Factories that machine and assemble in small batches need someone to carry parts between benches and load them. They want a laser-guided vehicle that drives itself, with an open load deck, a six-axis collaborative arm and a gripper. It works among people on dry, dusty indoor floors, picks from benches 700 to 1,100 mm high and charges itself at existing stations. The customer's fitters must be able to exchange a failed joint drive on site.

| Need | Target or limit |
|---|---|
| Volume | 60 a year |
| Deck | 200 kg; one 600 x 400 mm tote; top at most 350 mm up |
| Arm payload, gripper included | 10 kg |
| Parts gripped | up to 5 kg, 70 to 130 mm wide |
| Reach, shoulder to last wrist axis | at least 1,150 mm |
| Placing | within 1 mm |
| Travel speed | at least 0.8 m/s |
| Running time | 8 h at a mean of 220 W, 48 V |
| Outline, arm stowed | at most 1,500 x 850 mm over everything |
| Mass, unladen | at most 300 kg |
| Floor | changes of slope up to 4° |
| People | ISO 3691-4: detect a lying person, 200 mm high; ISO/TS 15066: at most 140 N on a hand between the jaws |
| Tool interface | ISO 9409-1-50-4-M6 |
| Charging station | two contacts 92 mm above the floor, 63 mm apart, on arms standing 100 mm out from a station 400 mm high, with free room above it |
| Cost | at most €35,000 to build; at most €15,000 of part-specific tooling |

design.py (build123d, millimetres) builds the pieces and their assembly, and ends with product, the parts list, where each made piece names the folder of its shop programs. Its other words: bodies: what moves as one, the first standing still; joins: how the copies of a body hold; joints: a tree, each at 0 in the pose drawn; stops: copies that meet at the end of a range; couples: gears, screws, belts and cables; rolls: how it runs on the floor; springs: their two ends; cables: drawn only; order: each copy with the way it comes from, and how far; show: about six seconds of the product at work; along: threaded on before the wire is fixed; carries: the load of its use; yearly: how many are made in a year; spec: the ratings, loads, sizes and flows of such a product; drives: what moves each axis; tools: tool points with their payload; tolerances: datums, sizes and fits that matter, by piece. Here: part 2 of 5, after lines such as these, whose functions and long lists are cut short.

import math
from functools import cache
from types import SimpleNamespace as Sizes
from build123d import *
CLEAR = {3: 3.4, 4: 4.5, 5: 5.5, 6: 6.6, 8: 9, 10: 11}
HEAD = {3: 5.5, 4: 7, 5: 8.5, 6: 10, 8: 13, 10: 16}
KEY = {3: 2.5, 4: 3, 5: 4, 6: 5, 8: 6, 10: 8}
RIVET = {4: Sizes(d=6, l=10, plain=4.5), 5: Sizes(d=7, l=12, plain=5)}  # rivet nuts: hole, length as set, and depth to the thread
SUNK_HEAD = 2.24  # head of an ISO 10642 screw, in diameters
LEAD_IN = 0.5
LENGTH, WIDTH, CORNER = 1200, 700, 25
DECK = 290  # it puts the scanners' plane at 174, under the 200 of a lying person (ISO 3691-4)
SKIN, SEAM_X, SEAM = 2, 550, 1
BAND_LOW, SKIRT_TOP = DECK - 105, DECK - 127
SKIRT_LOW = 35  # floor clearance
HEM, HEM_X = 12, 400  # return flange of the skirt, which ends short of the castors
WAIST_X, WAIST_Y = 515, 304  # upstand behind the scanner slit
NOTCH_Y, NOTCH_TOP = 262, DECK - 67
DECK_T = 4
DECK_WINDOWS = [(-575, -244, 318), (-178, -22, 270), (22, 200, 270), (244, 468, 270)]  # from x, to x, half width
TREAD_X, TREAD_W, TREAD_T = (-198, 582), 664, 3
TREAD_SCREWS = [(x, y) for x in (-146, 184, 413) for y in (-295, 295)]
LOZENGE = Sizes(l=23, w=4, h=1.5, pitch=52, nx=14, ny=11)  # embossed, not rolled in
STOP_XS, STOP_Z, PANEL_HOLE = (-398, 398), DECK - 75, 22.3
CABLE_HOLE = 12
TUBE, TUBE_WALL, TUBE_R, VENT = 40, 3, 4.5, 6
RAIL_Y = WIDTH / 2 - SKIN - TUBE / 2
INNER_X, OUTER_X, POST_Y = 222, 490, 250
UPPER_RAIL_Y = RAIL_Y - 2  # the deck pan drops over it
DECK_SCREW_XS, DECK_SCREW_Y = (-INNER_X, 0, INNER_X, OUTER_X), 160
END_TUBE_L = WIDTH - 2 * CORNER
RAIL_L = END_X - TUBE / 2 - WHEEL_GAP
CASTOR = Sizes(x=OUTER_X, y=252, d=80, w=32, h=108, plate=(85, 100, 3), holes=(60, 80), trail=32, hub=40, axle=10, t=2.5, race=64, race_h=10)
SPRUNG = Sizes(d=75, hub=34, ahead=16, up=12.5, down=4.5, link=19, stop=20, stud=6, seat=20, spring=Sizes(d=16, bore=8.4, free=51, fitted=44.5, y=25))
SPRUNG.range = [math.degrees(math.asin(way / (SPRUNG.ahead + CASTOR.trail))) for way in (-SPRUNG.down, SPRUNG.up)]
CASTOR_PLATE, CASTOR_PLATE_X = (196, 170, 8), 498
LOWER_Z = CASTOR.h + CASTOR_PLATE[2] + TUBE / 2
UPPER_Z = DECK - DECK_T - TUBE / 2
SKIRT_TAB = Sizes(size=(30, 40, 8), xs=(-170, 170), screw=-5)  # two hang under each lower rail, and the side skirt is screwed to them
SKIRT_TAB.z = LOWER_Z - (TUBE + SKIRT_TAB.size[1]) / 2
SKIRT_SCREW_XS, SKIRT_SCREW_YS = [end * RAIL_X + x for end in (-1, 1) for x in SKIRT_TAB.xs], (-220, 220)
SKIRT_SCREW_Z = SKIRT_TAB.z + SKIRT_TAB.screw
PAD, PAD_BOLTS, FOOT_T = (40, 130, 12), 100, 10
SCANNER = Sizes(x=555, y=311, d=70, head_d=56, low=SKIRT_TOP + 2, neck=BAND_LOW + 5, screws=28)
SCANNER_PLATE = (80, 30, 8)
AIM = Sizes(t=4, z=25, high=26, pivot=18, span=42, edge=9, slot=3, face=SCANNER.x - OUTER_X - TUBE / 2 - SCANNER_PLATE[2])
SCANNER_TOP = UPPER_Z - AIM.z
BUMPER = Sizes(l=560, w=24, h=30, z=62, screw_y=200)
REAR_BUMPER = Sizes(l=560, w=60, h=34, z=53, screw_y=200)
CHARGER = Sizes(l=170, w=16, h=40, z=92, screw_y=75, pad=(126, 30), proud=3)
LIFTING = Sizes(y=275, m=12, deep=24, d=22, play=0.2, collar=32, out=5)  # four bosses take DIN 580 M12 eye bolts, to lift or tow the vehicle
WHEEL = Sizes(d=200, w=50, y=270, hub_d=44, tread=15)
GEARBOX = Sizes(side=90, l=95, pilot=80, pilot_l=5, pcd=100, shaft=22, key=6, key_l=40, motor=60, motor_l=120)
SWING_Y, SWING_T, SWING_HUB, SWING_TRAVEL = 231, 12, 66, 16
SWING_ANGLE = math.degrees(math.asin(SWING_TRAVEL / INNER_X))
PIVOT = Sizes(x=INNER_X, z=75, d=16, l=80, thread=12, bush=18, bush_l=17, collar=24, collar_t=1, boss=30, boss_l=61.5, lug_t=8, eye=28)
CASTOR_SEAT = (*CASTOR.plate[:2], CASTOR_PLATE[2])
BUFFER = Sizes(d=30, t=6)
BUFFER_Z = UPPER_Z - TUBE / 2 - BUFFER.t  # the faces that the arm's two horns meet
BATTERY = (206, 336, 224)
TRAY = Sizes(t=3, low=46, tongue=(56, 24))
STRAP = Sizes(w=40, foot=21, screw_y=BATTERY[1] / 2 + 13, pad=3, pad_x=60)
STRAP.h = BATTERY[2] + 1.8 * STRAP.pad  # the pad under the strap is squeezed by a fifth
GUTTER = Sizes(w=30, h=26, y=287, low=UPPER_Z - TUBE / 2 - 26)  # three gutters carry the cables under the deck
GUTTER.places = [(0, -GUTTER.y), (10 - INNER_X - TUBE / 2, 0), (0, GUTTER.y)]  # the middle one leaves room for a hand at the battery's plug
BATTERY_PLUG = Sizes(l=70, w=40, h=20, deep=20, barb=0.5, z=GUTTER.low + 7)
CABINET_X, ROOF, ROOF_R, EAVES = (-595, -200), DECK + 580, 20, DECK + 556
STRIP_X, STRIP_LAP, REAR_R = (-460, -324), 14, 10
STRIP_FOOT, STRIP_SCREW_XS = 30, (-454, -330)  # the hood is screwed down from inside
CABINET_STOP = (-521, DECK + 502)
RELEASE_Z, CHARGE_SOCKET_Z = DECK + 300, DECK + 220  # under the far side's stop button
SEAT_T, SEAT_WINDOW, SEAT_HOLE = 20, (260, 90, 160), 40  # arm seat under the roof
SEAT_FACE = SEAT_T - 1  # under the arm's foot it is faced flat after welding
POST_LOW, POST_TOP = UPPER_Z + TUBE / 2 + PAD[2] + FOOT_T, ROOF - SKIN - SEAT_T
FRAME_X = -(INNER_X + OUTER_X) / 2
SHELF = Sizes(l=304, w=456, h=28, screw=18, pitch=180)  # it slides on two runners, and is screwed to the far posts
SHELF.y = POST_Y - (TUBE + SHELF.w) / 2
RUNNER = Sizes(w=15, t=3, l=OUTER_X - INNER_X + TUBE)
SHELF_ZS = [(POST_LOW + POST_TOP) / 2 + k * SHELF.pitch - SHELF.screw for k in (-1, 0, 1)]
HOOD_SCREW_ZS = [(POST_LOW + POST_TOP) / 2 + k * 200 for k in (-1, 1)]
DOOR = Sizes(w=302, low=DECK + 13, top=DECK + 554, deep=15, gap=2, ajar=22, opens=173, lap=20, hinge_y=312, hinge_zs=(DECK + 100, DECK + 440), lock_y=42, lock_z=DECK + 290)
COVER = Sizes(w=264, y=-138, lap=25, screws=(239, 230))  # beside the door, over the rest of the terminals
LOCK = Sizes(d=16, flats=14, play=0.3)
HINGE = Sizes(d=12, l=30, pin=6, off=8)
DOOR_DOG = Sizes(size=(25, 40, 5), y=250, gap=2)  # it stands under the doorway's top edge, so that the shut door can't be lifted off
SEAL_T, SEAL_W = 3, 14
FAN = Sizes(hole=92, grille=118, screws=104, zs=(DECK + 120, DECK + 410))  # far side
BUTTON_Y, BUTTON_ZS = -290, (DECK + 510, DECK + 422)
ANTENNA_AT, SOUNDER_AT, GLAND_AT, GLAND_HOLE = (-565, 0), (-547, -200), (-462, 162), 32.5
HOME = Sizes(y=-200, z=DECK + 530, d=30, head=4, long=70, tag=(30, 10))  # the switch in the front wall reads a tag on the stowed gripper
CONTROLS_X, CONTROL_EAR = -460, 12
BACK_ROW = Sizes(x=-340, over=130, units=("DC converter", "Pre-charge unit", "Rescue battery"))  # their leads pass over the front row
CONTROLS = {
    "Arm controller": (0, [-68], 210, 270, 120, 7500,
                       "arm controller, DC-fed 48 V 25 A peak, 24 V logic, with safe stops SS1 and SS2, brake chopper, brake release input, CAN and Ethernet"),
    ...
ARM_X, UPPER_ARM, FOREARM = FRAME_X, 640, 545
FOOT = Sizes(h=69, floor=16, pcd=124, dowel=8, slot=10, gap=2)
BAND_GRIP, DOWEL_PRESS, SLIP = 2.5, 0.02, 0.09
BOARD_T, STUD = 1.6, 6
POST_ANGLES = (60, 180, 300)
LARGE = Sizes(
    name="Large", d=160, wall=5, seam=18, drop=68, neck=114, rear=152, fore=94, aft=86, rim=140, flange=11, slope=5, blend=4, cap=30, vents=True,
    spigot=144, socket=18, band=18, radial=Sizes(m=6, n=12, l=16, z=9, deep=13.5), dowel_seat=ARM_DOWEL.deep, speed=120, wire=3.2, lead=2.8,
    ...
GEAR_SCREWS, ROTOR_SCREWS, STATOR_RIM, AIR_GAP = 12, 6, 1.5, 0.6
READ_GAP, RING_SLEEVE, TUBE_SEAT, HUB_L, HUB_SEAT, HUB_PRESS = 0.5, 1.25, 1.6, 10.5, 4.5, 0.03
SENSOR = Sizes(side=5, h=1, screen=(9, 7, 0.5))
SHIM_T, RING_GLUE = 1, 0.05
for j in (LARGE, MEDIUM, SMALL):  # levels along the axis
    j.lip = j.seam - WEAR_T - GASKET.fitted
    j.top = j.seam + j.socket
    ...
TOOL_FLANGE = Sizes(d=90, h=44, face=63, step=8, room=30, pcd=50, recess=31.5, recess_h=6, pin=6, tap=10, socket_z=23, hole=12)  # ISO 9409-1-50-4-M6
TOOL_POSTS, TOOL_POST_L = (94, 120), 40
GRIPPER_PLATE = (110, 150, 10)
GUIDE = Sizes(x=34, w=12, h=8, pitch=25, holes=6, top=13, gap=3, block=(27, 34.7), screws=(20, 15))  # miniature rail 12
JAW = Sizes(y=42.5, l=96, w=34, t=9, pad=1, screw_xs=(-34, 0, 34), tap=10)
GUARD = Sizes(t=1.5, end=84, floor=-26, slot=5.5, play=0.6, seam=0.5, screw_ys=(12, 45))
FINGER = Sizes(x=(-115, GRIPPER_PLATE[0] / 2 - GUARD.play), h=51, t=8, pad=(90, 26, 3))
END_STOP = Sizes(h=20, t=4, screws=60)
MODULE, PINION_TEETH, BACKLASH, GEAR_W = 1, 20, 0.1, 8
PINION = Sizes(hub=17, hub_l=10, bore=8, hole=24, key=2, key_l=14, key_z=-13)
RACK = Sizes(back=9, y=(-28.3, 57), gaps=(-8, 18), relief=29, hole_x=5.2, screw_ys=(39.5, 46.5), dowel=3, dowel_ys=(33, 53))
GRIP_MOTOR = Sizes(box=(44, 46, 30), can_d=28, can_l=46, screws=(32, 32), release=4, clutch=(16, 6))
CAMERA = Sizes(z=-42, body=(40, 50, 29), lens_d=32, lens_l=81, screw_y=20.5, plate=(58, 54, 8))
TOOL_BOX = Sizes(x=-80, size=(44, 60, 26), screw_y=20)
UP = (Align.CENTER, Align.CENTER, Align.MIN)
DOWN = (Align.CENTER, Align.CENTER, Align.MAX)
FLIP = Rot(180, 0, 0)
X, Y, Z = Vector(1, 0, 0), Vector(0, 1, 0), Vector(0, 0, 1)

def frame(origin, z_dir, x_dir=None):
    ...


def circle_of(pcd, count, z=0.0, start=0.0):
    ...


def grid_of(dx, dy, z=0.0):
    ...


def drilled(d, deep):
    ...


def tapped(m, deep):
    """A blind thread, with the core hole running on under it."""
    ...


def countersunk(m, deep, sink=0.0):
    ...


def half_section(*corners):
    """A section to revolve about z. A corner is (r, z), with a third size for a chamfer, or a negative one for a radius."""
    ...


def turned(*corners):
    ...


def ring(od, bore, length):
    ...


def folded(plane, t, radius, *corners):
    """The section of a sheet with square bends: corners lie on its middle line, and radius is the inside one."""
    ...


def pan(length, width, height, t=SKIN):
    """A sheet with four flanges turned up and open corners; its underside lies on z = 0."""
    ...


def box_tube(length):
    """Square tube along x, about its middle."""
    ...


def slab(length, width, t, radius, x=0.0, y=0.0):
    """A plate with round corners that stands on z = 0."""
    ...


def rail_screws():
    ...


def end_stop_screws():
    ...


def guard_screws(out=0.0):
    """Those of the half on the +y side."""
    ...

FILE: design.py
def make_gripper_plate():
    t = GRIPPER_PLATE[2]
    with BuildPart() as plate:
        add(slab(*GRIPPER_PLATE, 4))
        with Locations(FLIP):
            drilled(PINION.hole, t)
            with Locations(*grid_of(*TOOL_POSTS)):
                countersunk(5, t)
            with Locations(*grid_of(*GRIP_MOTOR.screws)):
                countersunk(4, t)
            with Locations(*[Pos(side * GUIDE.x, 0, 0) * p for side in (-1, 1) for p in rail_screws()]):
                drilled(3, t)
        with Locations(*[Rot(0, 0, a) * p for a in (0, 180) for p in end_stop_screws()]):
            tapped(4, 9)
        with Locations(*[Rot(0, 0, a) * p for a in (0, 180) for p in guard_screws()]):
            tapped(3, 8)
    return plate.part


def make_gripper_guard():
    """An end wall with two sides and a floor bent from it; z = 0 is the gripper plate's underside."""
    g, (wide, _, top) = GUARD, GRIPPER_PLATE
    side, end, low, floor = (wide + g.t) / 2, g.end + g.t / 2, g.floor + g.t, g.floor - g.t / 2
    with BuildPart() as guard:
        extrude(folded(Plane.XY.offset(low), g.t, g.t, (-side, g.seam / 2), (-side, end), (side, end), (side, g.seam / 2)), amount=top - low, dir=Z)
        extrude(folded(Plane.YZ, g.t, g.t, (g.seam / 2, floor), (end, floor), (end, top)), amount=wide / 2 - g.slot, both=True)
        with Locations(*guard_screws(g.t)):
            drilled(CLEAR[3], g.t)
    return guard.part


def make_end_stop():
    with BuildPart() as stop:
        add(slab(GRIPPER_PLATE[0] - 8, END_STOP.h, END_STOP.t, 2, y=(GRIPPER_PLATE[2] - END_STOP.h) / 2))
        with Locations(*[(p.position.X, 0, END_STOP.t) for p in end_stop_screws()]):
            drilled(CLEAR[4], END_STOP.t)
    return stop.part


def block_screws():
    return [Pos(side * GUIDE.x, 0, 0) * p for side in (-1, 1) for p in grid_of(*GUIDE.screws)]


def rack_screws(ys=RACK.screw_ys):
    return [Pos(MODULE * PINION_TEETH / 2 + RACK.hole_x, y - JAW.y, 0) for y in ys]


def finger_screws():
    return [frame((x, JAW.w / 2, -JAW.t / 2), Y) for x in JAW.screw_xs]


def make_jaw_carrier():
    """Its top lies on z = 0, against two carriages; the finger goes on its +y edge."""
    with BuildPart() as carrier:
        add(slab(JAW.l, JAW.w, JAW.t, 2).moved(Pos(0, 0, -JAW.t)))
        with Locations(*block_screws(), *rack_screws()):
            drilled(CLEAR[3], JAW.t)
        with Locations(*rack_screws(RACK.dowel_ys)):  # two dowels take the teeth's force
            drilled(RACK.dowel - DOWEL_PRESS, JAW.t)
        with Locations(*finger_screws()):
            tapped(4, JAW.tap)
    return carrier.part


def finger_holes():
    """They are countersunk on both faces, so that one finger serves either jaw."""
    return [Pos(x, 0, 0) * face for face in (Pos(0, 0, FINGER.t), FLIP) for x in JAW.screw_xs]


def make_jaw_finger():
    """A flat plate; x runs along it, y = 0 is its row of screws."""
    f, (tail, neck), top = FINGER, FINGER.x, JAW.t / 2
    floor = GUARD.floor + GUIDE.top + top
    corners = [((tail, top - f.h), 3), ((neck, top - f.h), 3), ((neck, top), 2), ((-neck, top), 2), ((-neck, floor), 1.5), ((tail, floor), 3)]
    with BuildPart() as finger:
        with BuildSketch() as outline:
            Polygon(*[at for at, _ in corners], align=None)
            for at, radius in corners:
                fillet(outline.vertices().sort_by_distance(at)[0], radius)
            with Locations((0, floor + 1)):
                RectangleRounded(GRIPPER_PLATE[0] - 2 * (GUARD.slot - GUARD.play), f.t, 1.5, align=(Align.CENTER, Align.MAX), mode=Mode.SUBTRACT)
        extrude(amount=f.t)
        with Locations(*finger_holes()):
            countersunk(4, f.t)
    return finger.part


def make_jaw_pad():
    return slab(*FINGER.pad, 3)


def make_pinion():
    pitch_r = MODULE * PINION_TEETH / 2
    base, root, tip = pitch_r * math.cos(math.radians(20)), pitch_r - 1.25 * MODULE, pitch_r + MODULE
    involute = lambda r: math.tan(math.acos(base / r)) - math.acos(base / r)
    half = lambda r: math.degrees((math.pi * MODULE - BACKLASH * 2) / 4 / pitch_r + involute(pitch_r) - involute(max(r, base)))
    at = lambda r, a: (r * math.cos(math.radians(a)), r * math.sin(math.radians(a)))
    radii = [base + (tip - base) * k / 4 for k in range(5)]
    with BuildPart() as pinion:
        with BuildSketch():
            with BuildLine():
                for k in range(PINION_TEETH):
                    a, pitch = 360 * k / PINION_TEETH, 360 / PINION_TEETH
                    for side in (-1, 1):
                        Line(at(root, a + side * half(base)), at(base, a + side * half(base)))
                        Spline(*[at(r, a + side * half(r)) for r in radii])
                    ThreePointArc(at(tip, a - half(tip)), at(tip, a), at(tip, a + half(tip)))
                    ThreePointArc(at(root, a + half(base)), at(root, a + pitch / 2), at(root, a + pitch - half(base)))
            make_face()
        extrude(amount=GEAR_W)
        Cylinder(PINION.hub / 2, GEAR_W + PINION.hub_l, align=UP)
        Hole(PINION.bore / 2)
        Box((PINION.bore + PINION.key) / 2, PINION.key, GEAR_W + PINION.hub_l, align=(Align.MIN, Align.CENTER, Align.MIN), mode=Mode.SUBTRACT)  # DIN 6885
        with Locations(pinion_set_screw()):
            drilled(4, PINION.hub / 2)
    return pinion.part


def pinion_set_screw():
    return frame((-PINION.hub / 2, 0, GEAR_W + PINION.hub_l / 2), -X)


def rack_blank():
    """Its pitch line is the y axis; the underside is relieved where it passes over the other jaw."""
    with BuildPart() as blank:
        with Locations((-MODULE, RACK.y[0], 0)):
            Box(MODULE + RACK.back, RACK.y[1] - RACK.y[0], GEAR_W + JAW.pad, align=Align.MIN)
        with Locations((0, RACK.relief, 0)):
            Box(3 * RACK.back, 2 * RACK.y[1], JAW.pad, align=(Align.CENTER, Align.MAX, Align.MIN), mode=Mode.SUBTRACT)
    return blank.part


def rack_holes(ys=RACK.screw_ys):
    return [Pos(RACK.hole_x, y, GEAR_W + JAW.pad) for y in ys]


def make_rack():
    flank, gap = math.tan(math.radians(20)), math.pi * MODULE / 4 + BACKLASH / 2
    with BuildPart() as rack:
        add(rack_blank())
        with BuildSketch():
            with Locations(*[(0, k * math.pi * MODULE) for k in range(*RACK.gaps)]):
                Polygon((-2 * MODULE, -gap - 2 * MODULE * flank), (1.25 * MODULE, -gap + 1.25 * MODULE * flank),
                        (1.25 * MODULE, gap - 1.25 * MODULE * flank), (-2 * MODULE, gap + 2 * MODULE * flank), align=None)
        extrude(amount=GEAR_W + JAW.pad, mode=Mode.SUBTRACT)
        with Locations(*rack_holes()):
            drilled(3, GEAR_W + JAW.pad)
        with Locations(*rack_holes(RACK.dowel_ys)):
            drilled(RACK.dowel + 0.01, GEAR_W + JAW.pad)
    return rack.part


# ======== Chassis and cabinet frame

def vented_tube(length):
    with BuildPart() as tube:
        add(box_tube(length))
        with Locations(frame((0, 0, -TUBE / 2), -Z)):
            drilled(VENT, TUBE_WALL)
    return tube.part


def make_lower_rail():
    return vented_tube(RAIL_L)


def boss_holes():
    return [frame((side * LIFTING.y, -TUBE / 2, 0), -Y) for side in (-1, 1)]


def make_end_tube():
    with BuildPart() as tube:
        add(box_tube(END_TUBE_L))
        with Locations(*[frame((y, -TUBE / 2, 0), -Y) for y in SKIRT_SCREW_YS]):
            drilled(RIVET[5].d, TUBE_WALL)
        with Locations(*boss_holes()):
            drilled(LIFTING.d, TUBE)
    return tube.part


def lifting_boss_blank():
    r, collar, end = (LIFTING.d - LIFTING.play) / 2, LIFTING.collar / 2, -SKIN - TUBE - LIFTING.out
    return turned((0, 0), (collar, 0, LEAD_IN), (collar, -SKIN), (r, -SKIN), (r, end, 1), (0, end))


def make_lifting_boss():
    """It goes through the end tube and is welded round on the inner side; its collar lies flush in the skirt."""
    with BuildPart() as boss:
        add(lifting_boss_blank())
        tapped(LIFTING.m, LIFTING.deep)
    return boss.part


def make_upper_rail():
    with BuildPart() as tube:
        add(box_tube(2 * OUTER_X + TUBE))
        with Locations(*[(x, 0, TUBE / 2) for x in STRIP_SCREW_XS]):
            drilled(RIVET[5].d, TUBE_WALL)
    return tube.part


def make_lower_cross_tube():
    return vented_tube(2 * RAIL_Y - TUBE)


def make_upper_cross_tube():
    with BuildPart() as tube:
        add(vented_tube(2 * UPPER_RAIL_Y - TUBE))
        with Locations((-DECK_SCREW_Y, 0, TUBE / 2), (DECK_SCREW_Y, 0, TUBE / 2)):
            drilled(RIVET[5].d, TUBE_WALL)
    return tube.part


def make_chassis_post():
    return vented_tube(UPPER_Z - LOWER_Z - TUBE)


def make_cabinet_post():
    """Shelves screw to its -y face, the hood to its +z face; turned end for end it serves the other side."""
    middle = (POST_LOW + POST_TOP) / 2
    with BuildPart() as post:
        add(box_tube(POST_TOP - POST_LOW))
        with Locations(*[frame((z + SHELF.screw - middle, -TUBE / 2, 0), -Y) for z in SHELF_ZS], *[(z - middle, 0, TUBE / 2) for z in HOOD_SCREW_ZS]):
            drilled(RIVET[5].d, TUBE_WALL)
    return post.part


def holed_slab(size, radius, d, places, x=0.0):
    with BuildPart() as plate:
        add(slab(*size, radius, x=x))
        with Locations(*[Pos(0, 0, size[2]) * place for place in places]):
            drilled(d, size[2])
    return plate.part


def pad_bolts():
    return [Pos(0, side * PAD_BOLTS / 2, 0) for side in (-1, 1)]


def make_castor_plate():
    return holed_slab(CASTOR_PLATE, CORNER, 8, grid_of(*CASTOR.holes), CASTOR_PLATE_X - CASTOR.x)


def make_castor_seat():
    return holed_slab(CASTOR_SEAT, 7.5, 8, grid_of(*CASTOR.holes))


def make_skirt_tab():
    return holed_slab(SKIRT_TAB.size, 2, 5, [Pos(0, SKIRT_TAB.screw, 0)])


def make_shelf_runner():
    """Steel angle along x, with its heel on that axis."""
    with BuildPart() as runner:
        Box(RUNNER.l, RUNNER.w, RUNNER.t, align=(Align.CENTER, Align.MIN, Align.MIN))
        Box(RUNNER.l, RUNNER.t, RUNNER.w, align=(Align.CENTER, Align.MIN, Align.MIN))
    return runner.part


def make_cabinet_pad():
    return holed_slab(PAD, 4, 10, pad_bolts())


def make_cabinet_foot():
    return holed_slab((*PAD[:2], FOOT_T), 4, CLEAR[10], pad_bolts())


def roll_screws():
    """On the yoke, from the middle of the scanner's top: the pivot, then the clamp."""
    return [frame((AIM.t - AIM.face, y, AIM.z), X, Z) for y in (AIM.pivot, AIM.pivot - AIM.span)]


def pitch_screws():
    return [frame((x, AIM.face, AIM.z), Y, Z) for x in (-AIM.pivot, AIM.span - AIM.pivot)]


def scanner_plate_holes():
    return [Pos(p.position.Y, 0, 0) for p in roll_screws()]


def make_scanner_plate():
    """It stands on the corner of the upper frame, flush with the rail's outer side."""
    return holed_slab(SCANNER_PLATE, 2, 4, scanner_plate_holes(), SCANNER.y - UPPER_RAIL_Y + (SCANNER_PLATE[0] - TUBE) / 2)


def make_scanner_yoke():
    middle, end = AIM.face - AIM.t / 2, AIM.span - AIM.pivot + AIM.edge
    with BuildPart() as yoke:
        extrude(folded(Plane.XY.offset(AIM.z), AIM.t, AIM.t, (-middle, -end), (-middle, middle), (end, middle)), amount=AIM.high / 2, both=True)
        for pivot, clamp in (roll_screws(), pitch_screws()):
            with Locations(pivot):
                drilled(CLEAR[4], AIM.t)
            with BuildSketch(Plane(clamp)):
                SlotCenterToCenter(AIM.slot, CLEAR[4])
            extrude(amount=-AIM.t, mode=Mode.SUBTRACT)
    return yoke.part


def bracket_holes():
    return [p * Pos(0, 0, -AIM.t) for p in pitch_screws()]


def make_scanner_bracket():
    upright, section = AIM.face - 1.5 * AIM.t, Plane.YZ.offset(-AIM.pivot - AIM.edge)
    with BuildPart() as bracket:
        extrude(folded(section, AIM.t, AIM.t, (-SCANNER.screws / 2 - AIM.edge, AIM.t / 2), (upright, AIM.t / 2), (upright, AIM.z + AIM.edge)),
                amount=AIM.span + 2 * AIM.edge, dir=X)
        with Locations(*grid_of(SCANNER.screws, SCANNER.screws, AIM.t)):
            drilled(CLEAR[4], AIM.t)
        with Locations(*bracket_holes()):
            drilled(4, AIM.t)
    return bracket.part


def make_pivot_lug():
    high = LOWER_Z - TUBE / 2 - PIVOT.z
    with BuildPart() as lug:
        with BuildSketch():
            Rectangle(TUBE, high, align=(Align.CENTER, Align.MIN))
            Circle(TUBE / 2)
            Circle(PIVOT.d / 2, mode=Mode.SUBTRACT)
        extrude(amount=PIVOT.lug_t / 2, both=True)
    return lug.part


def make_battery_tray():
    """It hangs between a lower and an upper cross tube; the strap is screwed to its two tongues."""
    side, t, (wide, long) = (OUTER_X - INNER_X - TUBE - TRAY.t) / 2, TRAY.t, TRAY.tongue
    with BuildPart() as tray:
        extrude(folded(Plane.XZ, t, t, (-side, LOWER_Z + 10 - TRAY.low), (-side, t / 2), (side, t / 2), (side, UPPER_Z - TRAY.low)), amount=BATTERY[1] / 2, both=True)
        add(slab(wide, BATTERY[1] + 2 * long, t, 6))
        with Locations((0, -STRAP.screw_y, t), (0, STRAP.screw_y, t)):
            drilled(RIVET[5].d, t)
    return tray.part


def make_cable_gutter():
    side = (GUTTER.w - SKIN) / 2
    with BuildPart() as gutter:
        extrude(folded(Plane.YZ, SKIN, SKIN, (-side, GUTTER.h), (-side, SKIN / 2), (side, SKIN / 2), (side, GUTTER.h)), amount=INNER_X + TUBE / 2, both=True)
    return gutter.part


def make_battery_strap():
    leg, top = BATTERY[1] / 2 + 2, STRAP.h + SKIN / 2
    half = [(leg + STRAP.foot, SKIN / 2), (leg, SKIN / 2), (leg, top)]
    with BuildPart() as strap:
        extrude(folded(Plane.YZ, SKIN, SKIN, *[(-y, z) for y, z in half], *half[::-1]), amount=STRAP.w / 2, both=True)
        with Locations((0, -STRAP.screw_y, SKIN), (0, STRAP.screw_y, SKIN)):
            drilled(CLEAR[5], SKIN)
    return strap.part


def make_battery_pad():
    return slab(STRAP.w, BATTERY[1] - 20, STRAP.pad, 3)


def arm_seat_blank():
    long, wide, apart = SEAT_WINDOW
    with BuildPart() as blank:
        with BuildSketch():
            RectangleRounded(OUTER_X - INNER_X + TUBE, 2 * POST_Y + TUBE, 4)
            with Locations((0, -apart), (0, apart)):
                RectangleRounded(long, wide, 15, mode=Mode.SUBTRACT)
            Circle(SEAT_HOLE / 2, mode=Mode.SUBTRACT)
        extrude(amount=SEAT_T)
    return blank.part


def make_arm_seat():
    with BuildPart() as seat:
        add(arm_seat_blank())
        with Locations((0, 0, SEAT_T)):
            drilled(LARGE.d + 2 * FOOT.gap, SEAT_T - SEAT_FACE)
        with Locations(*circle_of(FOOT.pcd, 4, SEAT_FACE, 45)):
            drilled(CLEAR[10], SEAT_FACE)
        with Locations(*circle_of(FOOT.pcd, 2, SEAT_FACE)):
            drilled(FOOT.dowel - DOWEL_PRESS, SEAT_FACE)
    return seat.part


def control_x(name):
    return BACK_ROW.x if name in BACK_ROW.units else CONTROLS_X


def control_screws(name, y):
    """Two screws through the ears of a control unit, from the shelf's middle."""
    deep, wide = CONTROLS[name][2:4]
    return [Pos(control_x(name) - FRAME_X + deep / 2, y - SHELF.y + side * (wide + CONTROL_EAR) / 2, 0) for side in (-1, 1)]


def shelf_screws():
    return [frame((x * (OUTER_X - INNER_X) / 2, SHELF.w / 2 - SKIN, SHELF.screw), -Y) for x in (-1, 1)]


def shelf_holes(level):
    return [Pos(0, 0, SKIN) * p for name, unit in CONTROLS.items() if unit[0] == level for y in unit[1] for p in control_screws(name, y)]


def shelf(level):
    with BuildPart() as tray:
        add(pan(SHELF.l, SHELF.w, SHELF.h))
        with Locations(*shelf_screws()):
            drilled(CLEAR[5], SKIN)
        with Locations(*shelf_holes(level)):
            drilled(RIVET[4].d, SKIN)
    return tray.part


def make_lower_shelf():
    return shelf(0)


def make_middle_shelf():
    return shelf(1)


def make_upper_shelf():
    return shelf(2)


# ======== Swing arms

def make_swing_arm():
    """The wheel's axle is its origin; x points forward and y up. The castor's seat is welded under its nose."""
    axle = WHEEL.d / 2
    pivot = Vector(PIVOT.x, PIVOT.z - axle)

    def horn(x, angle):
        """The tip of a horn that lies flat on the rubber stop at x once the arm has swung by that angle."""
        tips = [pivot + (Vector(x + side, BUFFER_Z - axle) - pivot).rotate(Axis.Z, -angle) for side in (6, -12)]
        return [((round(tip.X, 1), round(tip.Y, 1)), 3) for tip in tips]

    seat, nose, heel = CASTOR.h + CASTOR_SEAT[2] - axle, CASTOR.x + CASTOR_SEAT[0] / 2 - 4, CASTOR.x - CASTOR_SEAT[0] / 2 - 25
    front, rear = horn(OUTER_X - 6, SWING_ANGLE), horn(3, -SWING_ANGLE)
    low, high = pivot.Y - PIVOT.eye, pivot.Y + PIVOT.eye
    corners = [((-SWING_HUB, -SWING_HUB + 8), 40), ((PIVOT.x + 70, low), 80), ((heel, seat), 30), ((nose, seat), 2), ((nose, seat + 12), 4), ((front[0][0][0], seat + 30), 10),
               *front, ((OUTER_X - 35, seat + 46), 15), ((heel - 20, seat + 46), 40), ((PIVOT.x + 45, high), 40), ((PIVOT.x - 50, high), 60), ((30, SWING_HUB), 20),
               *rear, ((-SWING_HUB, SWING_HUB - 16), 40)]
    with BuildPart() as arm:
        with BuildSketch() as outline:
            Polygon(*[at for at, _ in corners], align=None)
            for at, radius in corners:
                fillet(outline.vertices().sort_by_distance(at)[0], radius)
            Circle(GEARBOX.pilot / 2 + 0.2, mode=Mode.SUBTRACT)
            with Locations(pivot):
                Circle(PIVOT.boss / 2 + 0.15, mode=Mode.SUBTRACT)
            with PolarLocations(GEARBOX.pcd / 2, 4, 45):
                Circle(CLEAR[6] / 2, mode=Mode.SUBTRACT)
        extrude(amount=SWING_T / 2, both=True)
    return arm.part


def make_pivot_boss():
    r, half = PIVOT.boss / 2, PIVOT.boss_l / 2
    return turned((PIVOT.bush / 2, -half, LEAD_IN), (r, -half, LEAD_IN), (r, half, LEAD_IN), (PIVOT.bush / 2, half, LEAD_IN))


def make_rubber_stop():
    with BuildPart() as stop:
        Cylinder(BUFFER.d / 2, BUFFER.t, align=UP)
    return stop.part


# ======== Skins

def deck_screws():
    return [Pos(x, side * DECK_SCREW_Y, 0) for x in DECK_SCREW_XS for side in (-1, 1)]


def hood_feet():
    return [Pos(x, side * UPPER_RAIL_Y, 0) for x in STRIP_SCREW_XS for side in (-1, 1)]


def make_deck_plate():
    """Its top lies on z = 0."""
    with BuildPart() as plate:
        with BuildSketch():
            RectangleRounded(LENGTH, WIDTH, CORNER)
            for x0, x1, half in DECK_WINDOWS:
                with Locations(((x0 + x1) / 2, 0)):
                    RectangleRounded(x1 - x0, 2 * half, 8, mode=Mode.SUBTRACT)
            with Locations(*[(-INNER_X - TUBE / 2, side * (POST_Y + 1.5)) for side in (-1, 1)]):  # the cabinet's front pads come through
                RectangleRounded(2 * TUBE + 3, PAD[1] + 7, 4, mode=Mode.SUBTRACT)
            with Locations(*[p.position for p in hood_feet()]):
                Circle(CLEAR[6] / 2, mode=Mode.SUBTRACT)
        extrude(amount=-DECK_T)
        with Locations(*deck_screws()):
            countersunk(5, DECK_T)
        with Locations(*TREAD_SCREWS):
            drilled(4, DECK_T)
    return plate.part


def lozenges():
    """Middle and angle of each tread, in two grids that cross."""
    z, x0 = LOZENGE, sum(TREAD_X) / 2
    first = [(x0 + (i - (z.nx - 1) / 2) * z.pitch, (k - (z.ny - 1) / 2) * z.pitch, 45) for i in range(z.nx) for k in range(z.ny)]
    return first + [(x0 + (i - z.nx / 2) * z.pitch, (k - z.ny / 2) * z.pitch, -45) for i in range(z.nx + 1) for k in range(z.ny + 1)
                    if min(math.dist((x0 + (i - z.nx / 2) * z.pitch, (k - z.ny / 2) * z.pitch), s) for s in TREAD_SCREWS) > z.l + 7]


def make_tread_plate():
    z = LOZENGE
    with BuildPart() as tread:
        Wedge(z.l + 2 * z.h, z.h, z.w + 2 * z.h, z.h, z.h, z.l + z.h, z.w + z.h, rotation=(90, 0, 0), align=(Align.CENTER, Align.MIN, Align.CENTER))
    places = [Location((x, y, 0), a) for x, y, a in lozenges()]
    with BuildPart() as plate:
        with Locations((sum(TREAD_X) / 2, 0)):
            Box(TREAD_X[1] - TREAD_X[0], TREAD_W, TREAD_T, align=UP)
        with Locations(*[(x, y, TREAD_T) for x, y in TREAD_SCREWS]):
            countersunk(4, TREAD_T)
        with Locations(*[Pos(0, 0, TREAD_T) * place for place in places]):
            add(tread.part)
        with Locations(*places):
            add(tread.part, mode=Mode.SUBTRACT)
    return plate.part


def make_band_side():
    """A flat strip; y = 0 is its lower edge."""
    with BuildPart() as strip:
        with BuildSketch():
            Rectangle(2 * SEAM_X - SEAM, DECK - DECK_T - BAND_LOW, align=(Align.CENTER, Align.MIN))
            with Locations(*[(x, STOP_Z - BAND_LOW) for x in STOP_XS]):
                Circle(PANEL_HOLE / 2, mode=Mode.SUBTRACT)
        extrude(amount=-SKIN)
    return strip.part


def end_strip(height):
    """The +x end of the vehicle with both corners; x = 0 is its outer face."""
    leg, side = SEAM_X + SEAM / 2 - LENGTH / 2, (WIDTH - SKIN) / 2
    with BuildPart() as strip:
        extrude(folded(Plane.XY, SKIN, CORNER - SKIN, (leg, -side), (-SKIN / 2, -side), (-SKIN / 2, side), (leg, side)), amount=height, dir=Z)
    return strip.part


def band_tabs():
    """Under the deck plate's end, from the lower edge of the band; z points inward."""
    return [frame((-SKIN, y, DECK - DECK_T - BAND_LOW - SKIRT_TAB.size[1] / 2), -X, -Y) for y in (0, *SKIRT_SCREW_YS)]


def band_screws():
    return [tab * Pos(0, SKIRT_TAB.screw, -SKIN) * FLIP for tab in band_tabs()]


def make_band_end():
    """The cover over a scanner."""
    with BuildPart() as strip:
        add(end_strip(DECK - DECK_T - BAND_LOW))
        with Locations(*band_screws()):
            drilled(CLEAR[6], SKIN)
        with Locations((0, -NOTCH_Y, NOTCH_TOP - BAND_LOW)):  # the scanner shows here
            Box(WIDTH, WIDTH, DECK, align=(Align.CENTER, Align.MAX, Align.MAX), mode=Mode.SUBTRACT)
    return strip.part


def make_side_skirt():
    """y = 0 is its outer face and z = 0 the floor."""
    t, waist = SKIN / 2, WIDTH / 2 - WAIST_Y - SKIN / 2
    with BuildPart() as skirt:
        extrude(folded(Plane.YZ, SKIN, SKIN, (HEM, SKIRT_LOW + t), (t, SKIRT_LOW + t), (t, SKIRT_TOP - t), (waist, SKIRT_TOP - t), (waist, BAND_LOW + 1)),
                amount=SEAM_X - SEAM / 2, both=True)
        for side, align in ((1, Align.MIN), (-1, Align.MAX)):  # the upstand ends short of the scanners
            with Locations((side * (WAIST_X - 3), waist - 2 * SKIN, SKIRT_TOP)):
                Box(100, 100, 100, align=(align, Align.MIN, Align.CENTER), mode=Mode.SUBTRACT)
            with Locations((side * HEM_X, 0, SKIRT_LOW + 2 * SKIN)):
                Box(SEAM_X, 100, 100, align=(align, Align.CENTER, Align.MAX), mode=Mode.SUBTRACT)
        with Locations(*[frame((x, 0, SKIRT_SCREW_Z), -Y) for x in SKIRT_SCREW_XS]):
            drilled(CLEAR[5], SKIN)
    return skirt.part


def skirt_end(edge):
    with BuildPart() as skirt:
        add(end_strip(SKIRT_TOP - SKIN - SKIRT_LOW).moved(Pos(0, 0, SKIRT_LOW)))
        with Locations(*[frame((0, y, LOWER_Z), X) for y in SKIRT_SCREW_YS], *[frame((0, side * edge.screw_y, edge.z), X) for side in (-1, 1)]):
            drilled(CLEAR[5], SKIN)
        with Locations(frame((0, 0, edge.z), X)):
            drilled(CABLE_HOLE + 4, SKIN)
        with Locations(*[frame((0, side * LIFTING.y, LOWER_Z), X) for side in (-1, 1)]):
            drilled(LIFTING.collar + 2, SKIN)
    return skirt.part


def make_front_skirt():
    return skirt_end(BUMPER)


def charger_screws():
    return [frame((0, side * CHARGER.screw_y, CHARGER.z), X) for side in (-1, 1)]


def make_rear_skirt():
    with BuildPart() as skirt:
        add(skirt_end(REAR_BUMPER))
        with Locations(*charger_screws()):
            drilled(CLEAR[5], SKIN)
        with BuildSketch(Plane.YZ):
            with Locations((0, CHARGER.z)):
                RectangleRounded(CHARGER.pad[0] + 1, CHARGER.pad[1] + 1, 3)
        extrude(amount=-SKIN, mode=Mode.SUBTRACT)
    return skirt.part

def make_skirt_ledge():
    """It lies on an end skirt, whose outer face is x = 0."""
    waist, t = WAIST_X - LENGTH / 2 + SKIN / 2, SKIN / 2
    with BuildPart() as ledge:
        Box(LENGTH / 2 - SEAM_X - SEAM / 2, WIDTH, SKIN, align=(Align.MAX, Align.CENTER, Align.MIN))
        fillet(ledge.edges().filter_by(Axis.Z).group_by(Axis.X)[-1], CORNER)
        extrude(folded(Plane.XZ, SKIN, SKIN, (-CORNER, t), (waist, t), (waist, BAND_LOW + 1 - SKIRT_TOP + SKIN)), amount=SCANNER.y - SCANNER.d / 2 - 2, both=True)
    return ledge.part


def cabinet_wall(x, leg, radius):
    """An end wall up to the eaves, with both side returns; x is its outer face."""
    middle, side = x + math.copysign(SKIN / 2, leg - x), (WIDTH - SKIN) / 2
    with BuildPart() as wall:
        extrude(folded(Plane.XY.offset(DECK), SKIN, radius - SKIN, (leg, -side), (middle, -side), (middle, side), (leg, side)), amount=EAVES - DECK, dir=Z)
    return wall.part


def gable(wide, high):
    """What closes an end of the roof, across x; its top edge lies on z = 0."""
    with BuildPart() as sheet:
        with BuildSketch(Plane.YZ):
            RectangleRounded(WIDTH - 2 * SKIN, 3 * ROOF_R, ROOF_R - SKIN, align=(Align.CENTER, Align.MAX))
            Rectangle(wide, high, align=(Align.CENTER, Align.MAX), mode=Mode.INTERSECT)
        extrude(amount=SKIN)
    return sheet.part


def make_roof_gable():
    """It is welded into the roof's front, so that the seam of the eaves runs on over the front wall."""
    return gable(WIDTH, ROOF - SKIN - EAVES - SEAM)


def hood_screws():
    return [frame((CABINET_X[1], side * POST_Y, z), X) for side in (-1, 1) for z in HOOD_SCREW_ZS]


def home_switch_place():
    return frame((CABINET_X[1], HOME.y, HOME.z), X, Z)


def make_cabinet_front_wall():
    with BuildPart() as wall:
        add(cabinet_wall(CABINET_X[1], STRIP_X[1], 2 * SKIN))
        with Locations(*hood_screws()):
            drilled(CLEAR[5], SKIN)
        with Locations(home_switch_place()):
            drilled(HOME.d + 0.5, SKIN)
    return wall.part


def cabinet_stops():
    return [frame((CABINET_STOP[0], side * WIDTH / 2, CABINET_STOP[1]), side * Y, X) for side in (-1, 1)]


def service_places():
    """The brake release switch and the charging socket."""
    return [frame((CABINET_STOP[0], WIDTH / 2, z), Y, X) for z in (RELEASE_Z, CHARGE_SOCKET_Z)]


def cover_place():
    """The middle of the service cover, on the rear wall's face; z points outward and y up."""
    return frame((CABINET_X[0], COVER.y, (DOOR.low + DOOR.top) / 2), -X, -Y)


def cover_screws(z=0.0):
    return [Pos(side * COVER.screws[0] / 2, k * COVER.screws[1], z) for side in (-1, 1) for k in (-1, 0, 1)]


def make_service_cover():
    return holed_slab((COVER.w, DOOR.top - DOOR.low, SKIN), 6, CLEAR[6], cover_screws())


def button_places():
    return [frame((CABINET_X[0], BUTTON_Y, z), -X, Y) for z in BUTTON_ZS]


def doorway(out=0.0):
    """The middle of the shut door, on the rear wall's face; z points outward and y up."""
    return frame((CABINET_X[0] - out, DOOR.hinge_y - HINGE.off - DOOR.w / 2, (DOOR.low + DOOR.top) / 2), -X, -Y)


def make_cabinet_rear_wall():
    with BuildPart() as wall:
        add(cabinet_wall(CABINET_X[0], STRIP_X[0], REAR_R))
        with Locations((CABINET_X[0], 0, ROOF - SKIN)):
            add(gable(WIDTH - 2 * REAR_R - 2, ROOF - SKIN - EAVES))
        with Locations(*cabinet_stops(), *button_places(), *service_places()):
            drilled(PANEL_HOLE, SKIN)
        with Locations(*[cover_place() * p for p in cover_screws()]):
            drilled(RIVET[5].d, SKIN)
        with BuildSketch(Plane(cover_place())):
            RectangleRounded(COVER.w - 2 * COVER.lap, DOOR.top - DOOR.low - 2 * DOOR.lap, 10)
        extrude(amount=-SKIN, mode=Mode.SUBTRACT)
        with BuildSketch(Plane(doorway())):
            RectangleRounded(DOOR.w - 2 * DOOR.lap, DOOR.top - DOOR.low - 2 * DOOR.lap, 10)
        extrude(amount=-SKIN, mode=Mode.SUBTRACT)
    return wall.part


def make_cabinet_side_strip():
    """It lies behind the walls' returns; y = 0 is its lower edge."""
    with BuildPart() as strip:
        extrude(folded(Plane.YZ, SKIN, SKIN, (EAVES + 3 - DECK, -SKIN / 2), (SKIN / 2, -SKIN / 2), (SKIN / 2, -STRIP_FOOT)),
                amount=(STRIP_X[1] - STRIP_X[0]) / 2 + STRIP_LAP, both=True)
        with Locations(*[frame((x - sum(STRIP_X) / 2, SKIN, UPPER_RAIL_Y + SKIN - WIDTH / 2), Y) for x in STRIP_SCREW_XS]):
            drilled(CLEAR[6], SKIN)
    return strip.part


def make_cabinet_fan_strip():
    with BuildPart() as strip:
        add(make_cabinet_side_strip())
        with Locations(*[(0, z - DECK) for z in FAN.zs]):
            drilled(FAN.hole, SKIN)
            with Locations(*grid_of(FAN.screws, FAN.screws)):
                drilled(RIVET[4].d, SKIN)
    return strip.part


def make_cabinet_roof():
    """Its top lies on z = 0."""
    side = (WIDTH - SKIN) / 2
    with BuildPart() as roof:
        extrude(folded(Plane.YZ.offset(CABINET_X[0]), SKIN, ROOF_R - SKIN, (-side, EAVES - ROOF), (-side, -SKIN / 2), (side, -SKIN / 2), (side, EAVES - ROOF)),
                amount=CABINET_X[1] - CABINET_X[0], dir=X)
        for at, d in (((ARM_X, 0), LARGE.d + 2 * FOOT.gap), (ANTENNA_AT, PANEL_HOLE), (SOUNDER_AT, PANEL_HOLE), (GLAND_AT, GLAND_HOLE)):
            with Locations(at):
                drilled(d, SKIN)
    return roof.part


def lock_place():
    """On the door's outer face, in the door's own frame; z points outward."""
    return Pos(DOOR.lock_y - (DOOR.hinge_y - HINGE.off - DOOR.w / 2), DOOR.lock_z - (DOOR.low + DOOR.top) / 2, 0) * Rot(0, 180, 0)


def lock_section(play=0.0):
    """Two flats keep the lock from turning in the door."""
    with BuildSketch() as section:
        Circle((LOCK.d + play) / 2)
        Rectangle(LOCK.flats + play, 2 * LOCK.d, mode=Mode.INTERSECT)
    return section.sketch


def make_door():
    with BuildPart() as door:
        add(pan(DOOR.w, DOOR.top - DOOR.low, DOOR.deep))
        with BuildSketch():
            with Locations(lock_place().position):
                add(lock_section(LOCK.play))
        extrude(amount=SKIN, mode=Mode.SUBTRACT)
    return door.part


def make_door_dog():
    return slab(*DOOR_DOG.size, 3)


def make_door_seal():
    with BuildPart() as seal:
        with BuildSketch():
            RectangleRounded(DOOR.w + 6, DOOR.top - DOOR.low + 6, 4)
            RectangleRounded(DOOR.w + 6 - 2 * SEAL_W, DOOR.top - DOOR.low + 6 - 2 * SEAL_W, 4, mode=Mode.SUBTRACT)
        extrude(amount=SEAL_T)
    return seal.part


# ======== Bought parts, drawn to their sizes

def hexagon(across, length, align=UP, mode=Mode.ADD):
    with BuildPart() as prism:
        with BuildSketch(Plane.XY.offset(0 if align == UP else -length)):
            RegularPolygon(across / 2, 6, major_radius=False)
        extrude(amount=length)
    add(prism.part, mode=mode)


def screw(kind, m, length):
    """ISO 4762 cap, ISO 7380 button, ISO 10642 countersunk or ISO 4026 set screw; the shank points to -z."""
    r, tip = m / 2, [(m / 2, -length, 0.1 * m), (0, -length)]
    top, key, head = {"Cap": (m, KEY[m], [(HEAD[m] / 2, m, 0.1 * m), (HEAD[m] / 2, 0), (r, 0)]),
                      "Button": (0.55 * m, 0.6 * m, [(0.4 * m, 0.55 * m), (0.95 * m, 0.33 * m, -0.25 * m), (0.95 * m, 0), (r, 0)]),
                      "Countersunk": (0, 0.6 * m, [(SUNK_HEAD * r, 0), (r, r - SUNK_HEAD * r)]),
                      "Set": (0, r, [(r, 0)])}[kind]
    with BuildPart() as piece:
        revolve(half_section((0, top), *head, *tip), Axis.Z)
        with Locations((0, 0, top)):
            hexagon(key, 0.45 * m, DOWN, Mode.SUBTRACT)
    return piece.part


def pin(d, length):
    return turned((0, 0), (d / 2, 0, 0.06 * d), (d / 2, length, 0.06 * d), (0, length))


def nut(d, across, high):
    with BuildPart() as piece:
        hexagon(across, high)
        Hole(d / 2)
    return piece.part


def pivot_nut():
    """ISO 7040 M12, with its nylon insert."""
    with BuildPart() as piece:
        hexagon(18, 10.8)
        with Locations((0, 0, 10.8)):
            Cone(8.45, 7.2, 3.6, align=UP)
        Hole(PIVOT.thread / 2)
    return piece.part


def rivet_nut(m):
    n = RIVET[m]
    return turned((m / 2 + 0.3, 0), (n.d / 2, 0), (n.d / 2, -n.l, 0.4), (m / 2, -n.l), (m / 2, -n.plain), (m / 2 + 0.3, -n.plain))


def standoff(length):
    """Male-female, M3; the stud points to -z."""
    with BuildPart() as piece:
        hexagon(5.5, length)
        Cylinder(1.5, STUD, align=DOWN)
        with Locations((0, 0, length)):
            drilled(3, STUD)
    return piece.part


def reducer_case(j):
    g = j.gear
    with BuildPart() as case:
        revolve(half_section((g.shaft / 2 + 0.45, -g.depth), (g.body / 2, -g.depth, 0.8), (g.body / 2, 0), (g.od / 2, 0), (g.od / 2, g.ft), (g.body / 2, g.ft),
                             (g.body / 2, g.face - 3, 0.8), (g.out_d / 2 + 0.45, g.face - 3), (g.out_d / 2 + 0.45, 2), (g.shaft / 2 + 0.45, 2)), Axis.Z)
        with Locations(*circle_of(g.pcd, GEAR_SCREWS, g.ft, 180 / GEAR_SCREWS)):
            drilled(g.m + 0.5, g.ft)
    return case.part


def reducer_output(j):
    g = j.gear
    with BuildPart() as disc:
        revolve(half_section((g.shaft / 2 + 0.45, 2.3), (g.out_d / 2, 2.3), (g.out_d / 2, g.face, 0.5), (g.shaft / 2 + 0.45, g.face)), Axis.Z)
        with Locations(*circle_of(g.out_pcd, g.out_n, g.face)):
            drilled(g.m, 1.5 * g.m)
    return disc.part


def reducer_input(j):
    g = j.gear
    with BuildPart() as shaft:
        revolve(half_section((g.bore / 2, j.input), (g.in_d / 2, j.input), (g.in_d / 2, -g.depth - 0.4), (g.shaft / 2, -g.depth - 0.4),
                             (g.shaft / 2, g.face + 1, 0.5), (g.bore / 2, g.face + 1, 0.5)), Axis.Z)
        with Locations(*[place * FLIP for place in circle_of(g.in_pcd, ROTOR_SCREWS, j.input)]):
            drilled(g.in_m, 4.5)
    return shaft.part


def stator(j):
    m, low = j.motor, j.stack - j.motor.stack
    outer, inner = m.od / 2 - 2.2, m.gap_d / 2 + 1.3
    with BuildPart() as piece:
        revolve(half_section((m.gap_d / 2, j.stack), (inner, j.stack), (inner, j.stack + m.end, 1.5), (outer, j.stack + m.end, 1.5), (outer, j.stack), (m.od / 2, j.stack),
                             (m.od / 2, low), (outer, low), (outer, low - m.end, 1.5), (inner, low - m.end, 1.5), (inner, low), (m.gap_d / 2, low)), Axis.Z)
        with Locations(*circle_of(m.gap_d, m.slots, j.stack - m.stack / 2, 5)):
            Box(2.4, 1.2, m.stack, mode=Mode.SUBTRACT)  # slot mouths
    return piece.part


def magnet_rotor(j):
    return ring(j.motor.gap_d - 2 * AIR_GAP, j.motor.bore, j.motor.stack + 4)


def bearing_ring(b, outer):
    split = b.d + 0.32 * (b.od - b.d)
    return ring(b.od, split + 0.2, b.w) if outer else ring(split, b.d, b.w)


def brake_body(j):
    """Coil, springs and plates; it seats on z = 0."""
    b, hub = j.brake, j.bearing.d / 2 + 3.5
    with BuildPart() as body:
        revolve(half_section((hub, 0), (b.od / 2, 0), (b.od / 2, b.h, 0.5), (hub, b.h), (hub, 4.7), (b.pcd / 2 - 2.7, 4.7), (b.pcd / 2 - 2.7, 2), (hub, 2)), Axis.Z)
        with Locations(*circle_of(b.pcd, 3, b.h)):
            drilled(CLEAR[3], b.h)
    return body.part


def brake_disc(j):
    b, hub = j.brake, j.bearing.d / 2 + 3
    with BuildPart() as disc:
        revolve(half_section((0, 1), (hub, 1), (hub, 2.15), (b.pcd / 2 - 3.2, 2.15), (b.pcd / 2 - 3.2, 4.55), (hub, 4.55), (hub, b.h - 5), (0, b.h - 5)), Axis.Z)
        with BuildSketch():
            Circle(j.bearing.d / 2)
            Rectangle(j.shaft.flats + 0.06, j.bearing.od, mode=Mode.INTERSECT)
        extrude(amount=b.h, mode=Mode.SUBTRACT)
    return disc.part


def encoder_reader(j):
    """A three-armed board with a sensor on each face, half a turn apart. A steel screen behind each keeps off the other ring's field."""
    track = (j.ring.od - SENSOR.side) / 2
    with BuildPart() as reader:
        with BuildSketch():
            Circle(j.ring.od / 2 + 2)
            with PolarLocations(j.board.pcd / 4, 3, POST_ANGLES[0]):
                SlotCenterToCenter(j.board.pcd / 2, 8)
            with PolarLocations(j.board.pcd / 2, 3, POST_ANGLES[0]):
                Circle(1.6, mode=Mode.SUBTRACT)
            Circle(j.tube.bearing.d / 2 + RING_SLEEVE + 0.5, mode=Mode.SUBTRACT)
        extrude(amount=BOARD_T)
        with Locations(Pos(0, 0, BOARD_T), FLIP):
            with Locations((0, track)):
                Box(SENSOR.side, SENSOR.side, SENSOR.h, align=UP)
            with Locations((0, -track)):
                Box(*SENSOR.screen, align=UP)
    return reader.part


def output_ring(j):
    """Its sleeve reaches through the reader and stops on a shim against the bearing's inner ring."""
    bore, top = j.tube.bearing.d / 2, j.hub_end - SHIM_T - j.tube_end
    return turned((bore, 0), (j.ring.od / 2, 0), (j.ring.od / 2, j.ring.h), (bore + RING_SLEEVE, j.ring.h), (bore + RING_SLEEVE, top), (bore, top))


def ring_shim(j):
    return ring(j.tube.bearing.d + 2 * RING_SLEEVE, j.tube.bearing.d + 0.1, SHIM_T)


def sealing_plug():
    r = TOOL_FLANGE.hole / 2 + 0.04
    return turned((0, 1), (r + 1.5, 1, 0.5), (r + 1.5, 0), (r, 0), (r, -6, 0.5), (r - 1, -6), (r - 1, 0), (0, 0))


def tool_connector():
    return turned((0, -7), (4, -7), (4, 0), (5.5, 0), (5.5, 2.5), (4, 2.5), (4, 8), (0, 8))


def guide_rail():
    with BuildPart() as rail:
        Box(GUIDE.w, GRIPPER_PLATE[1], GUIDE.h, align=DOWN)
        with GridLocations(GUIDE.w, 0, 2, 1):
            with Locations((0, 0, -5.5)):
                Box(2, GRIPPER_PLATE[1], 2, mode=Mode.SUBTRACT)  # ball tracks
        with Locations(*[Pos(0, 0, -GUIDE.h) * p * FLIP for p in rail_screws()]):
            drilled(3.5, GUIDE.h)
            drilled(6, 4.5)
    return rail.part


def guide_block():
    with BuildPart() as block:
        with Locations((0, 0, -GUIDE.gap)):
            Box(*GUIDE.block, GUIDE.top - GUIDE.gap, align=DOWN)
        Box(GUIDE.w + 0.1, 2 * GUIDE.block[1], GUIDE.h + 0.1, align=DOWN, mode=Mode.SUBTRACT)
        with GridLocations(GUIDE.w, 0, 2, 1):
            with Locations((0, 0, -5.5)):
                Box(1.9, GUIDE.block[1], 1.9)
        with Locations(*[p * FLIP for p in grid_of(*GUIDE.screws, -GUIDE.top)]):
            drilled(3, 3.5)
    return block.part


def grip_motor():
    m = GRIP_MOTOR
    with BuildPart() as case:
        add(slab(*m.box, 3))
        with Locations(frame((0, m.box[1] / 2, m.box[2] / 2), Y)):
            Cylinder(m.can_d / 2, m.can_l, align=UP)
        with Locations(frame((0, -m.box[1] / 2, m.box[2] / 2), -Y)):  # the worm's free end: a hex key in it opens the jaws without power
            Cylinder(m.release, 4, align=UP)
            with Locations((0, 0, 4)):
                hexagon(m.release, 4, DOWN, Mode.SUBTRACT)
        with Locations((0, 0, m.box[2])):  # the sealed nut of the slip clutch between worm wheel and shaft
            Cylinder(m.clutch[0] / 2, m.clutch[1], align=UP)
        with Locations(FLIP):
            drilled(PINION.bore + 0.1, 12)
            with Locations(*grid_of(*m.screws)):
                drilled(4, 8)
    return case.part


def pinion_key(play=0.0):
    with BuildPart() as key:
        with BuildSketch(Plane.YZ.offset(PINION.bore / 2 - 1.2)):
            with Locations((0, PINION.key_z)):
                SlotOverall(PINION.key_l + play, PINION.key, 90)
        extrude(amount=PINION.key)
    return key.part


def grip_motor_shaft():
    with BuildPart() as shaft:
        revolve(half_section((0, 11.8), (PINION.bore / 2 - 0.01, 11.8), (PINION.bore / 2 - 0.01, -22, 0.4), (0, -22)), Axis.Z)
        with Locations((0.5 - PINION.bore / 2, 0, -2)):
            Box(2, PINION.bore, 20, align=(Align.MAX, Align.CENTER, Align.MAX), mode=Mode.SUBTRACT)
        add(pinion_key(0.2), mode=Mode.SUBTRACT)
    return shaft.part


def camera():
    """It seats on z = 0 and looks along +z."""
    c, r = CAMERA, CAMERA.lens_d / 2
    with BuildPart() as unit:
        add(slab(c.body[2], c.body[1], c.body[0], 2).moved(Pos(0, 0, -c.body[0])))
        revolve(half_section((0, 0), (r - 1, 0), (r - 1, 14), (r, 14), (r, 34), (r - 0.8, 34), (r - 0.8, 40), (r, 40), (r, 62), (r - 0.8, 62), (r - 0.8, 67),
                             (r, 67), (r, c.lens_l, 0.6), (r - 2.5, c.lens_l), (r - 2.5, c.lens_l - 4), (0, c.lens_l - 2)), Axis.Z)
        with Locations((0, -c.screw_y), (0, c.screw_y)):
            drilled(3, 6)
    return unit.part


def tool_box():
    with BuildPart() as box:
        add(slab(*TOOL_BOX.size, 4))
        fillet(box.edges().group_by(Axis.Z)[-1], 2)
        with Locations(*[Pos(0, side * TOOL_BOX.screw_y, 0) * FLIP for side in (-1, 1)]):
            drilled(4, 10)
    return box.part


def castor_top():
    c, floor = CASTOR, CASTOR.plate[2] + CASTOR.race_h + CASTOR.t
    with BuildPart() as plate:
        add(holed_slab(c.plate, 7.5, CLEAR[8], grid_of(*c.holes)).moved(Pos(0, 0, -c.plate[2])))
        revolve(half_section((0, -c.plate[2]), (0.36 * c.race, -c.plate[2]), (0.46 * c.race, -7.5), (6, -7.5), (6, -floor - 0.2), (9, -floor - 0.2), (6, -floor - 3.2), (0, -floor - 3.2)), Axis.Z)
    return plate.part


FORK_TOP = -CASTOR.plate[2] - CASTOR.race_h


def castor_axle(d=CASTOR.d):
    return Location((-CASTOR.trail, 0, d / 2 - CASTOR.h), (90, 0, 0))


def castor_race():
    c, top = CASTOR, FORK_TOP
    add(turned((0, top), (c.race / 2, top), (0.46 * c.race, top + 5.3), (0, top + 5.3)))
    drilled(12.2, 3 * c.race_h)


def castor_fork():
    c, top, axle = CASTOR, FORK_TOP, CASTOR.d / 2 - CASTOR.h
    with BuildPart() as fork:
        side = (c.hub + c.t) / 2
        extrude(folded(Plane.YZ, c.t, 1.5 * c.t, (-side, -c.h), (-side, top - c.t / 2), (side, top - c.t / 2), (side, -c.h)), amount=c.d, both=True)
        with BuildSketch(Plane.XZ):
            Polygon((c.race / 2, top), (-c.race / 2, top), (-c.trail - 13, axle), (-c.trail - 8, axle - 12), (-c.trail + 9, axle - 12), (c.race / 2, top - c.race_h), align=None)
        extrude(amount=c.d, both=True, mode=Mode.INTERSECT)
        castor_race()
        with Locations(castor_axle()):
            Cylinder(c.axle / 2, c.hub + 2 * c.t + 1)
    return fork.part


def link_pivot():
    return frame((SPRUNG.ahead, 0, SPRUNG.d / 2 - CASTOR.h), Y, X)


def spring_feet():
    """One spring stands over each end of the axle."""
    return [Pos(-CASTOR.trail, side * SPRUNG.spring.y, FORK_TOP - CASTOR.t - SPRUNG.spring.fitted) for side in (-1, 1)]


def sprung_fork():
    """The link's two studs run in curved slots of its cheeks, which end the travel."""
    c, s, pivot = CASTOR, SPRUNG, link_pivot().position
    inner, back = s.hub / 2 + c.t + 0.3, s.seat / 2 - c.trail
    with BuildPart() as fork:
        with BuildSketch(Plane.XZ):
            Polygon((c.race / 2, FORK_TOP), (back, FORK_TOP), (back, FORK_TOP - c.t), (pivot.X - 12, pivot.Z - 11), (c.race / 2, pivot.Z - 11), align=None)
            with BuildLine(mode=Mode.PRIVATE):
                way = CenterArc((pivot.X, pivot.Z), s.stop, 90 - s.range[1], s.range[1] - s.range[0])
            SlotArc(way, s.stud + 0.1, mode=Mode.SUBTRACT)
        extrude(amount=inner + c.t, both=True)
        with Locations((0, 0, FORK_TOP - c.t)):
            Box(2 * c.race, 2 * inner, c.h, align=DOWN, mode=Mode.SUBTRACT)
        with Locations((-c.trail, 0, FORK_TOP)):
            Box(s.seat, 2 * s.spring.y + s.spring.d, c.t, align=DOWN)
        with Locations(*[foot * Pos(0, 0, s.spring.fitted) for foot in spring_feet()]):
            Cylinder(s.spring.bore / 2 - 0.5, 5, align=DOWN)
        castor_race()
        with Locations(link_pivot()):
            Cylinder(c.axle / 2, 2 * (inner + c.t) + 1)
    return fork.part


def sprung_link():
    c, s, pivot = CASTOR, SPRUNG, link_pivot().position
    with BuildPart() as link:
        with BuildSketch(Plane.XZ):
            SlotCenterPoint(((pivot.X - c.trail) / 2, pivot.Z), (pivot.X, pivot.Z), s.link)
            SlotCenterPoint((pivot.X, pivot.Z + s.stop / 2), (pivot.X, pivot.Z), s.link - 3)
        extrude(amount=s.hub / 2 + c.t, both=True)
        with Locations((-c.trail, 0, spring_feet()[0].position.Z)):
            Box(s.seat, 2 * s.spring.y + s.spring.d, 2 * c.t, align=DOWN)
        with Locations(Pos(0, 0, s.stop) * link_pivot()):
            Cylinder(s.stud / 2, s.hub + 4 * c.t + 1)
        Box(4 * s.d, s.hub, 4 * c.h, mode=Mode.SUBTRACT)
        with Locations(*spring_feet()):
            Cylinder(s.spring.bore / 2 - 0.5, 5, align=UP)
        with Locations(castor_axle(s.d)):
            Cylinder(c.axle / 2, s.hub)
        with Locations(link_pivot()):
            Cylinder(c.axle / 2 + c.t, s.hub)
            Hole(c.axle / 2 + 0.1)
    return link.part


def castor_wheel(c=CASTOR):
    r, w = c.d / 2, CASTOR.w / 2
    half = [(CASTOR.axle / 2 + 0.1, c.hub / 2 - 0.2), (11, c.hub / 2 - 0.2), (11, 6), (0.66 * r, 6), (0.66 * r, w), (r, w, -5)]
    return turned(*half, *[(p[0], -p[1], *p[2:]) for p in half[::-1]])


def wheel_gearbox():
    """Its flange seats on z = 0 and its shaft points to +z."""
    g = GEARBOX
    with BuildPart() as case:
        add(slab(g.side, g.side, 20, 8).moved(Pos(0, 0, -20)))
        revolve(half_section((0, g.pilot_l), (g.pilot / 2, g.pilot_l, 0.5), (g.pilot / 2, -g.l + 22), (0, -g.l + 22)), Axis.Z)
        add(slab(g.motor + 10, g.motor + 10, 22, 8).moved(Pos(0, 0, -g.l)))
        with Locations((0, 0, g.pilot_l)):
            drilled(30.2, 30)
        with Locations(*circle_of(g.pcd, 4, 0, 45)):
            drilled(6, 14)
    return case.part


def wheel_motor():
    g = GEARBOX
    with BuildPart() as case:
        Box(g.motor, g.motor, g.motor_l, align=DOWN)
        chamfer(case.edges().filter_by(Axis.Z), 7)
        with Locations((-g.motor / 2, 0, 40 - g.motor_l)):
            Box(28, 24, 40)  # plugs for power, brake and encoder
    return case.part


HUB_LOW, HUB_TOP = SWING_T + 4, WHEEL.y + WHEEL.w / 2 - SWING_Y + SWING_T / 2  # the wheel's hub, from the gearbox's flange
KEY_Z = (HUB_LOW + HUB_TOP) / 2


def parallel_key(play=0.0):
    with BuildPart() as key:
        with BuildSketch(Plane.YZ.offset(GEARBOX.shaft / 2 - 3.5)):
            with Locations((0, KEY_Z)):
                SlotOverall(GEARBOX.key_l + play, GEARBOX.key, 90)
        extrude(amount=GEARBOX.key)
    return key.part


def wheel_shaft():
    g = GEARBOX
    with BuildPart() as shaft:
        revolve(half_section((0, g.pilot_l - 29.8), (15, g.pilot_l - 29.8), (15, HUB_LOW), (g.shaft / 2, HUB_LOW), (g.shaft / 2, HUB_TOP - 2, 0.5), (0, HUB_TOP - 2)), Axis.Z)
        add(parallel_key(0.2), mode=Mode.SUBTRACT)
        with Locations((0, 0, HUB_TOP - 2)):
            drilled(8, 19)
    return shaft.part


def drive_wheel():
    w, r, low = WHEEL, WHEEL.d / 2, HUB_TOP - WHEEL.w
    with BuildPart() as wheel:
        revolve(half_section((GEARBOX.shaft / 2, HUB_LOW, 0.5), (w.hub_d / 2, HUB_LOW), (w.hub_d / 2, low + 18, -4), (r - w.tread - 7, low + 18, -4), (r - w.tread - 7, low), (r, low, -5),
                             (r, HUB_TOP, -5), (r - w.tread - 7, HUB_TOP), (r - w.tread - 7, HUB_TOP - 18, -4), (w.hub_d / 2, HUB_TOP - 18, -4), (w.hub_d / 2, HUB_TOP), (GEARBOX.shaft / 2, HUB_TOP)), Axis.Z)
        Box(GEARBOX.shaft / 2 + 2.8, GEARBOX.key + 0.02, 2 * HUB_TOP, align=(Align.MIN, Align.CENTER, Align.MIN), mode=Mode.SUBTRACT)
    return wheel.part


def pivot_bush():
    p = PIVOT
    return turned((p.d / 2 + 0.02, p.collar_t), (p.collar / 2, p.collar_t), (p.collar / 2, 0), (p.bush / 2 + 0.01, 0), (p.bush / 2 + 0.01, 1 - p.bush_l, 0.3), (p.d / 2 + 0.02, 1 - p.bush_l))


def shoulder_screw():
    p = PIVOT
    with BuildPart() as piece:
        revolve(half_section((0, 11), (12, 11, 1), (12, 0), (p.d / 2 - 0.02, 0), (p.d / 2 - 0.02, -p.l, 0.3), (p.thread / 2, -p.l), (p.thread / 2, -p.l - 18, 1), (0, -p.l - 18)), Axis.Z)
        with Locations((0, 0, 11)):
            hexagon(8, 6, DOWN, Mode.SUBTRACT)
    return piece.part


def battery():
    with BuildPart() as case:
        Box(*BATTERY, align=UP)
        fillet(case.edges().filter_by(Axis.X), 5)
        with Locations(battery_socket()):
            add(battery_plug(0.1), mode=Mode.SUBTRACT)
    return case.part


def battery_socket():
    """The floor of the battery's socket; z points out of it."""
    return frame((BATTERY_PLUG.deep - BATTERY[0] / 2, 0, BATTERY_PLUG.z - TRAY.low - TRAY.t - STRAP.pad), -X, Y)


def battery_plug(play=0.0):
    """One bevelled corner keys it, and a sprung latch holds it."""
    p = BATTERY_PLUG
    with BuildPart() as plug:
        Box(p.w + play, p.h + play, p.l, align=UP)
        chamfer(plug.edges().filter_by(Axis.Z).sort_by_distance((p.w, p.h, 0))[0], 4)
        with Locations((0, -p.h / 2, p.deep / 2)):
            Box(12 + play, 2 * p.barb + play, 4 + play)
    return plug.part


def scanner():
    """It hangs from z = 0."""
    s, neck, low = SCANNER, SCANNER.neck - SCANNER_TOP, SCANNER.low - SCANNER_TOP
    with BuildPart() as unit:
        revolve(half_section((0, 0), (s.d / 2, 0, 1), (s.d / 2, neck, -4), (s.head_d / 2 + 2, neck), (s.head_d / 2 - 2, low, -3), (0, low)), Axis.Z)
        with Locations(*grid_of(s.screws, s.screws)):
            drilled(4, 8)
    return unit.part
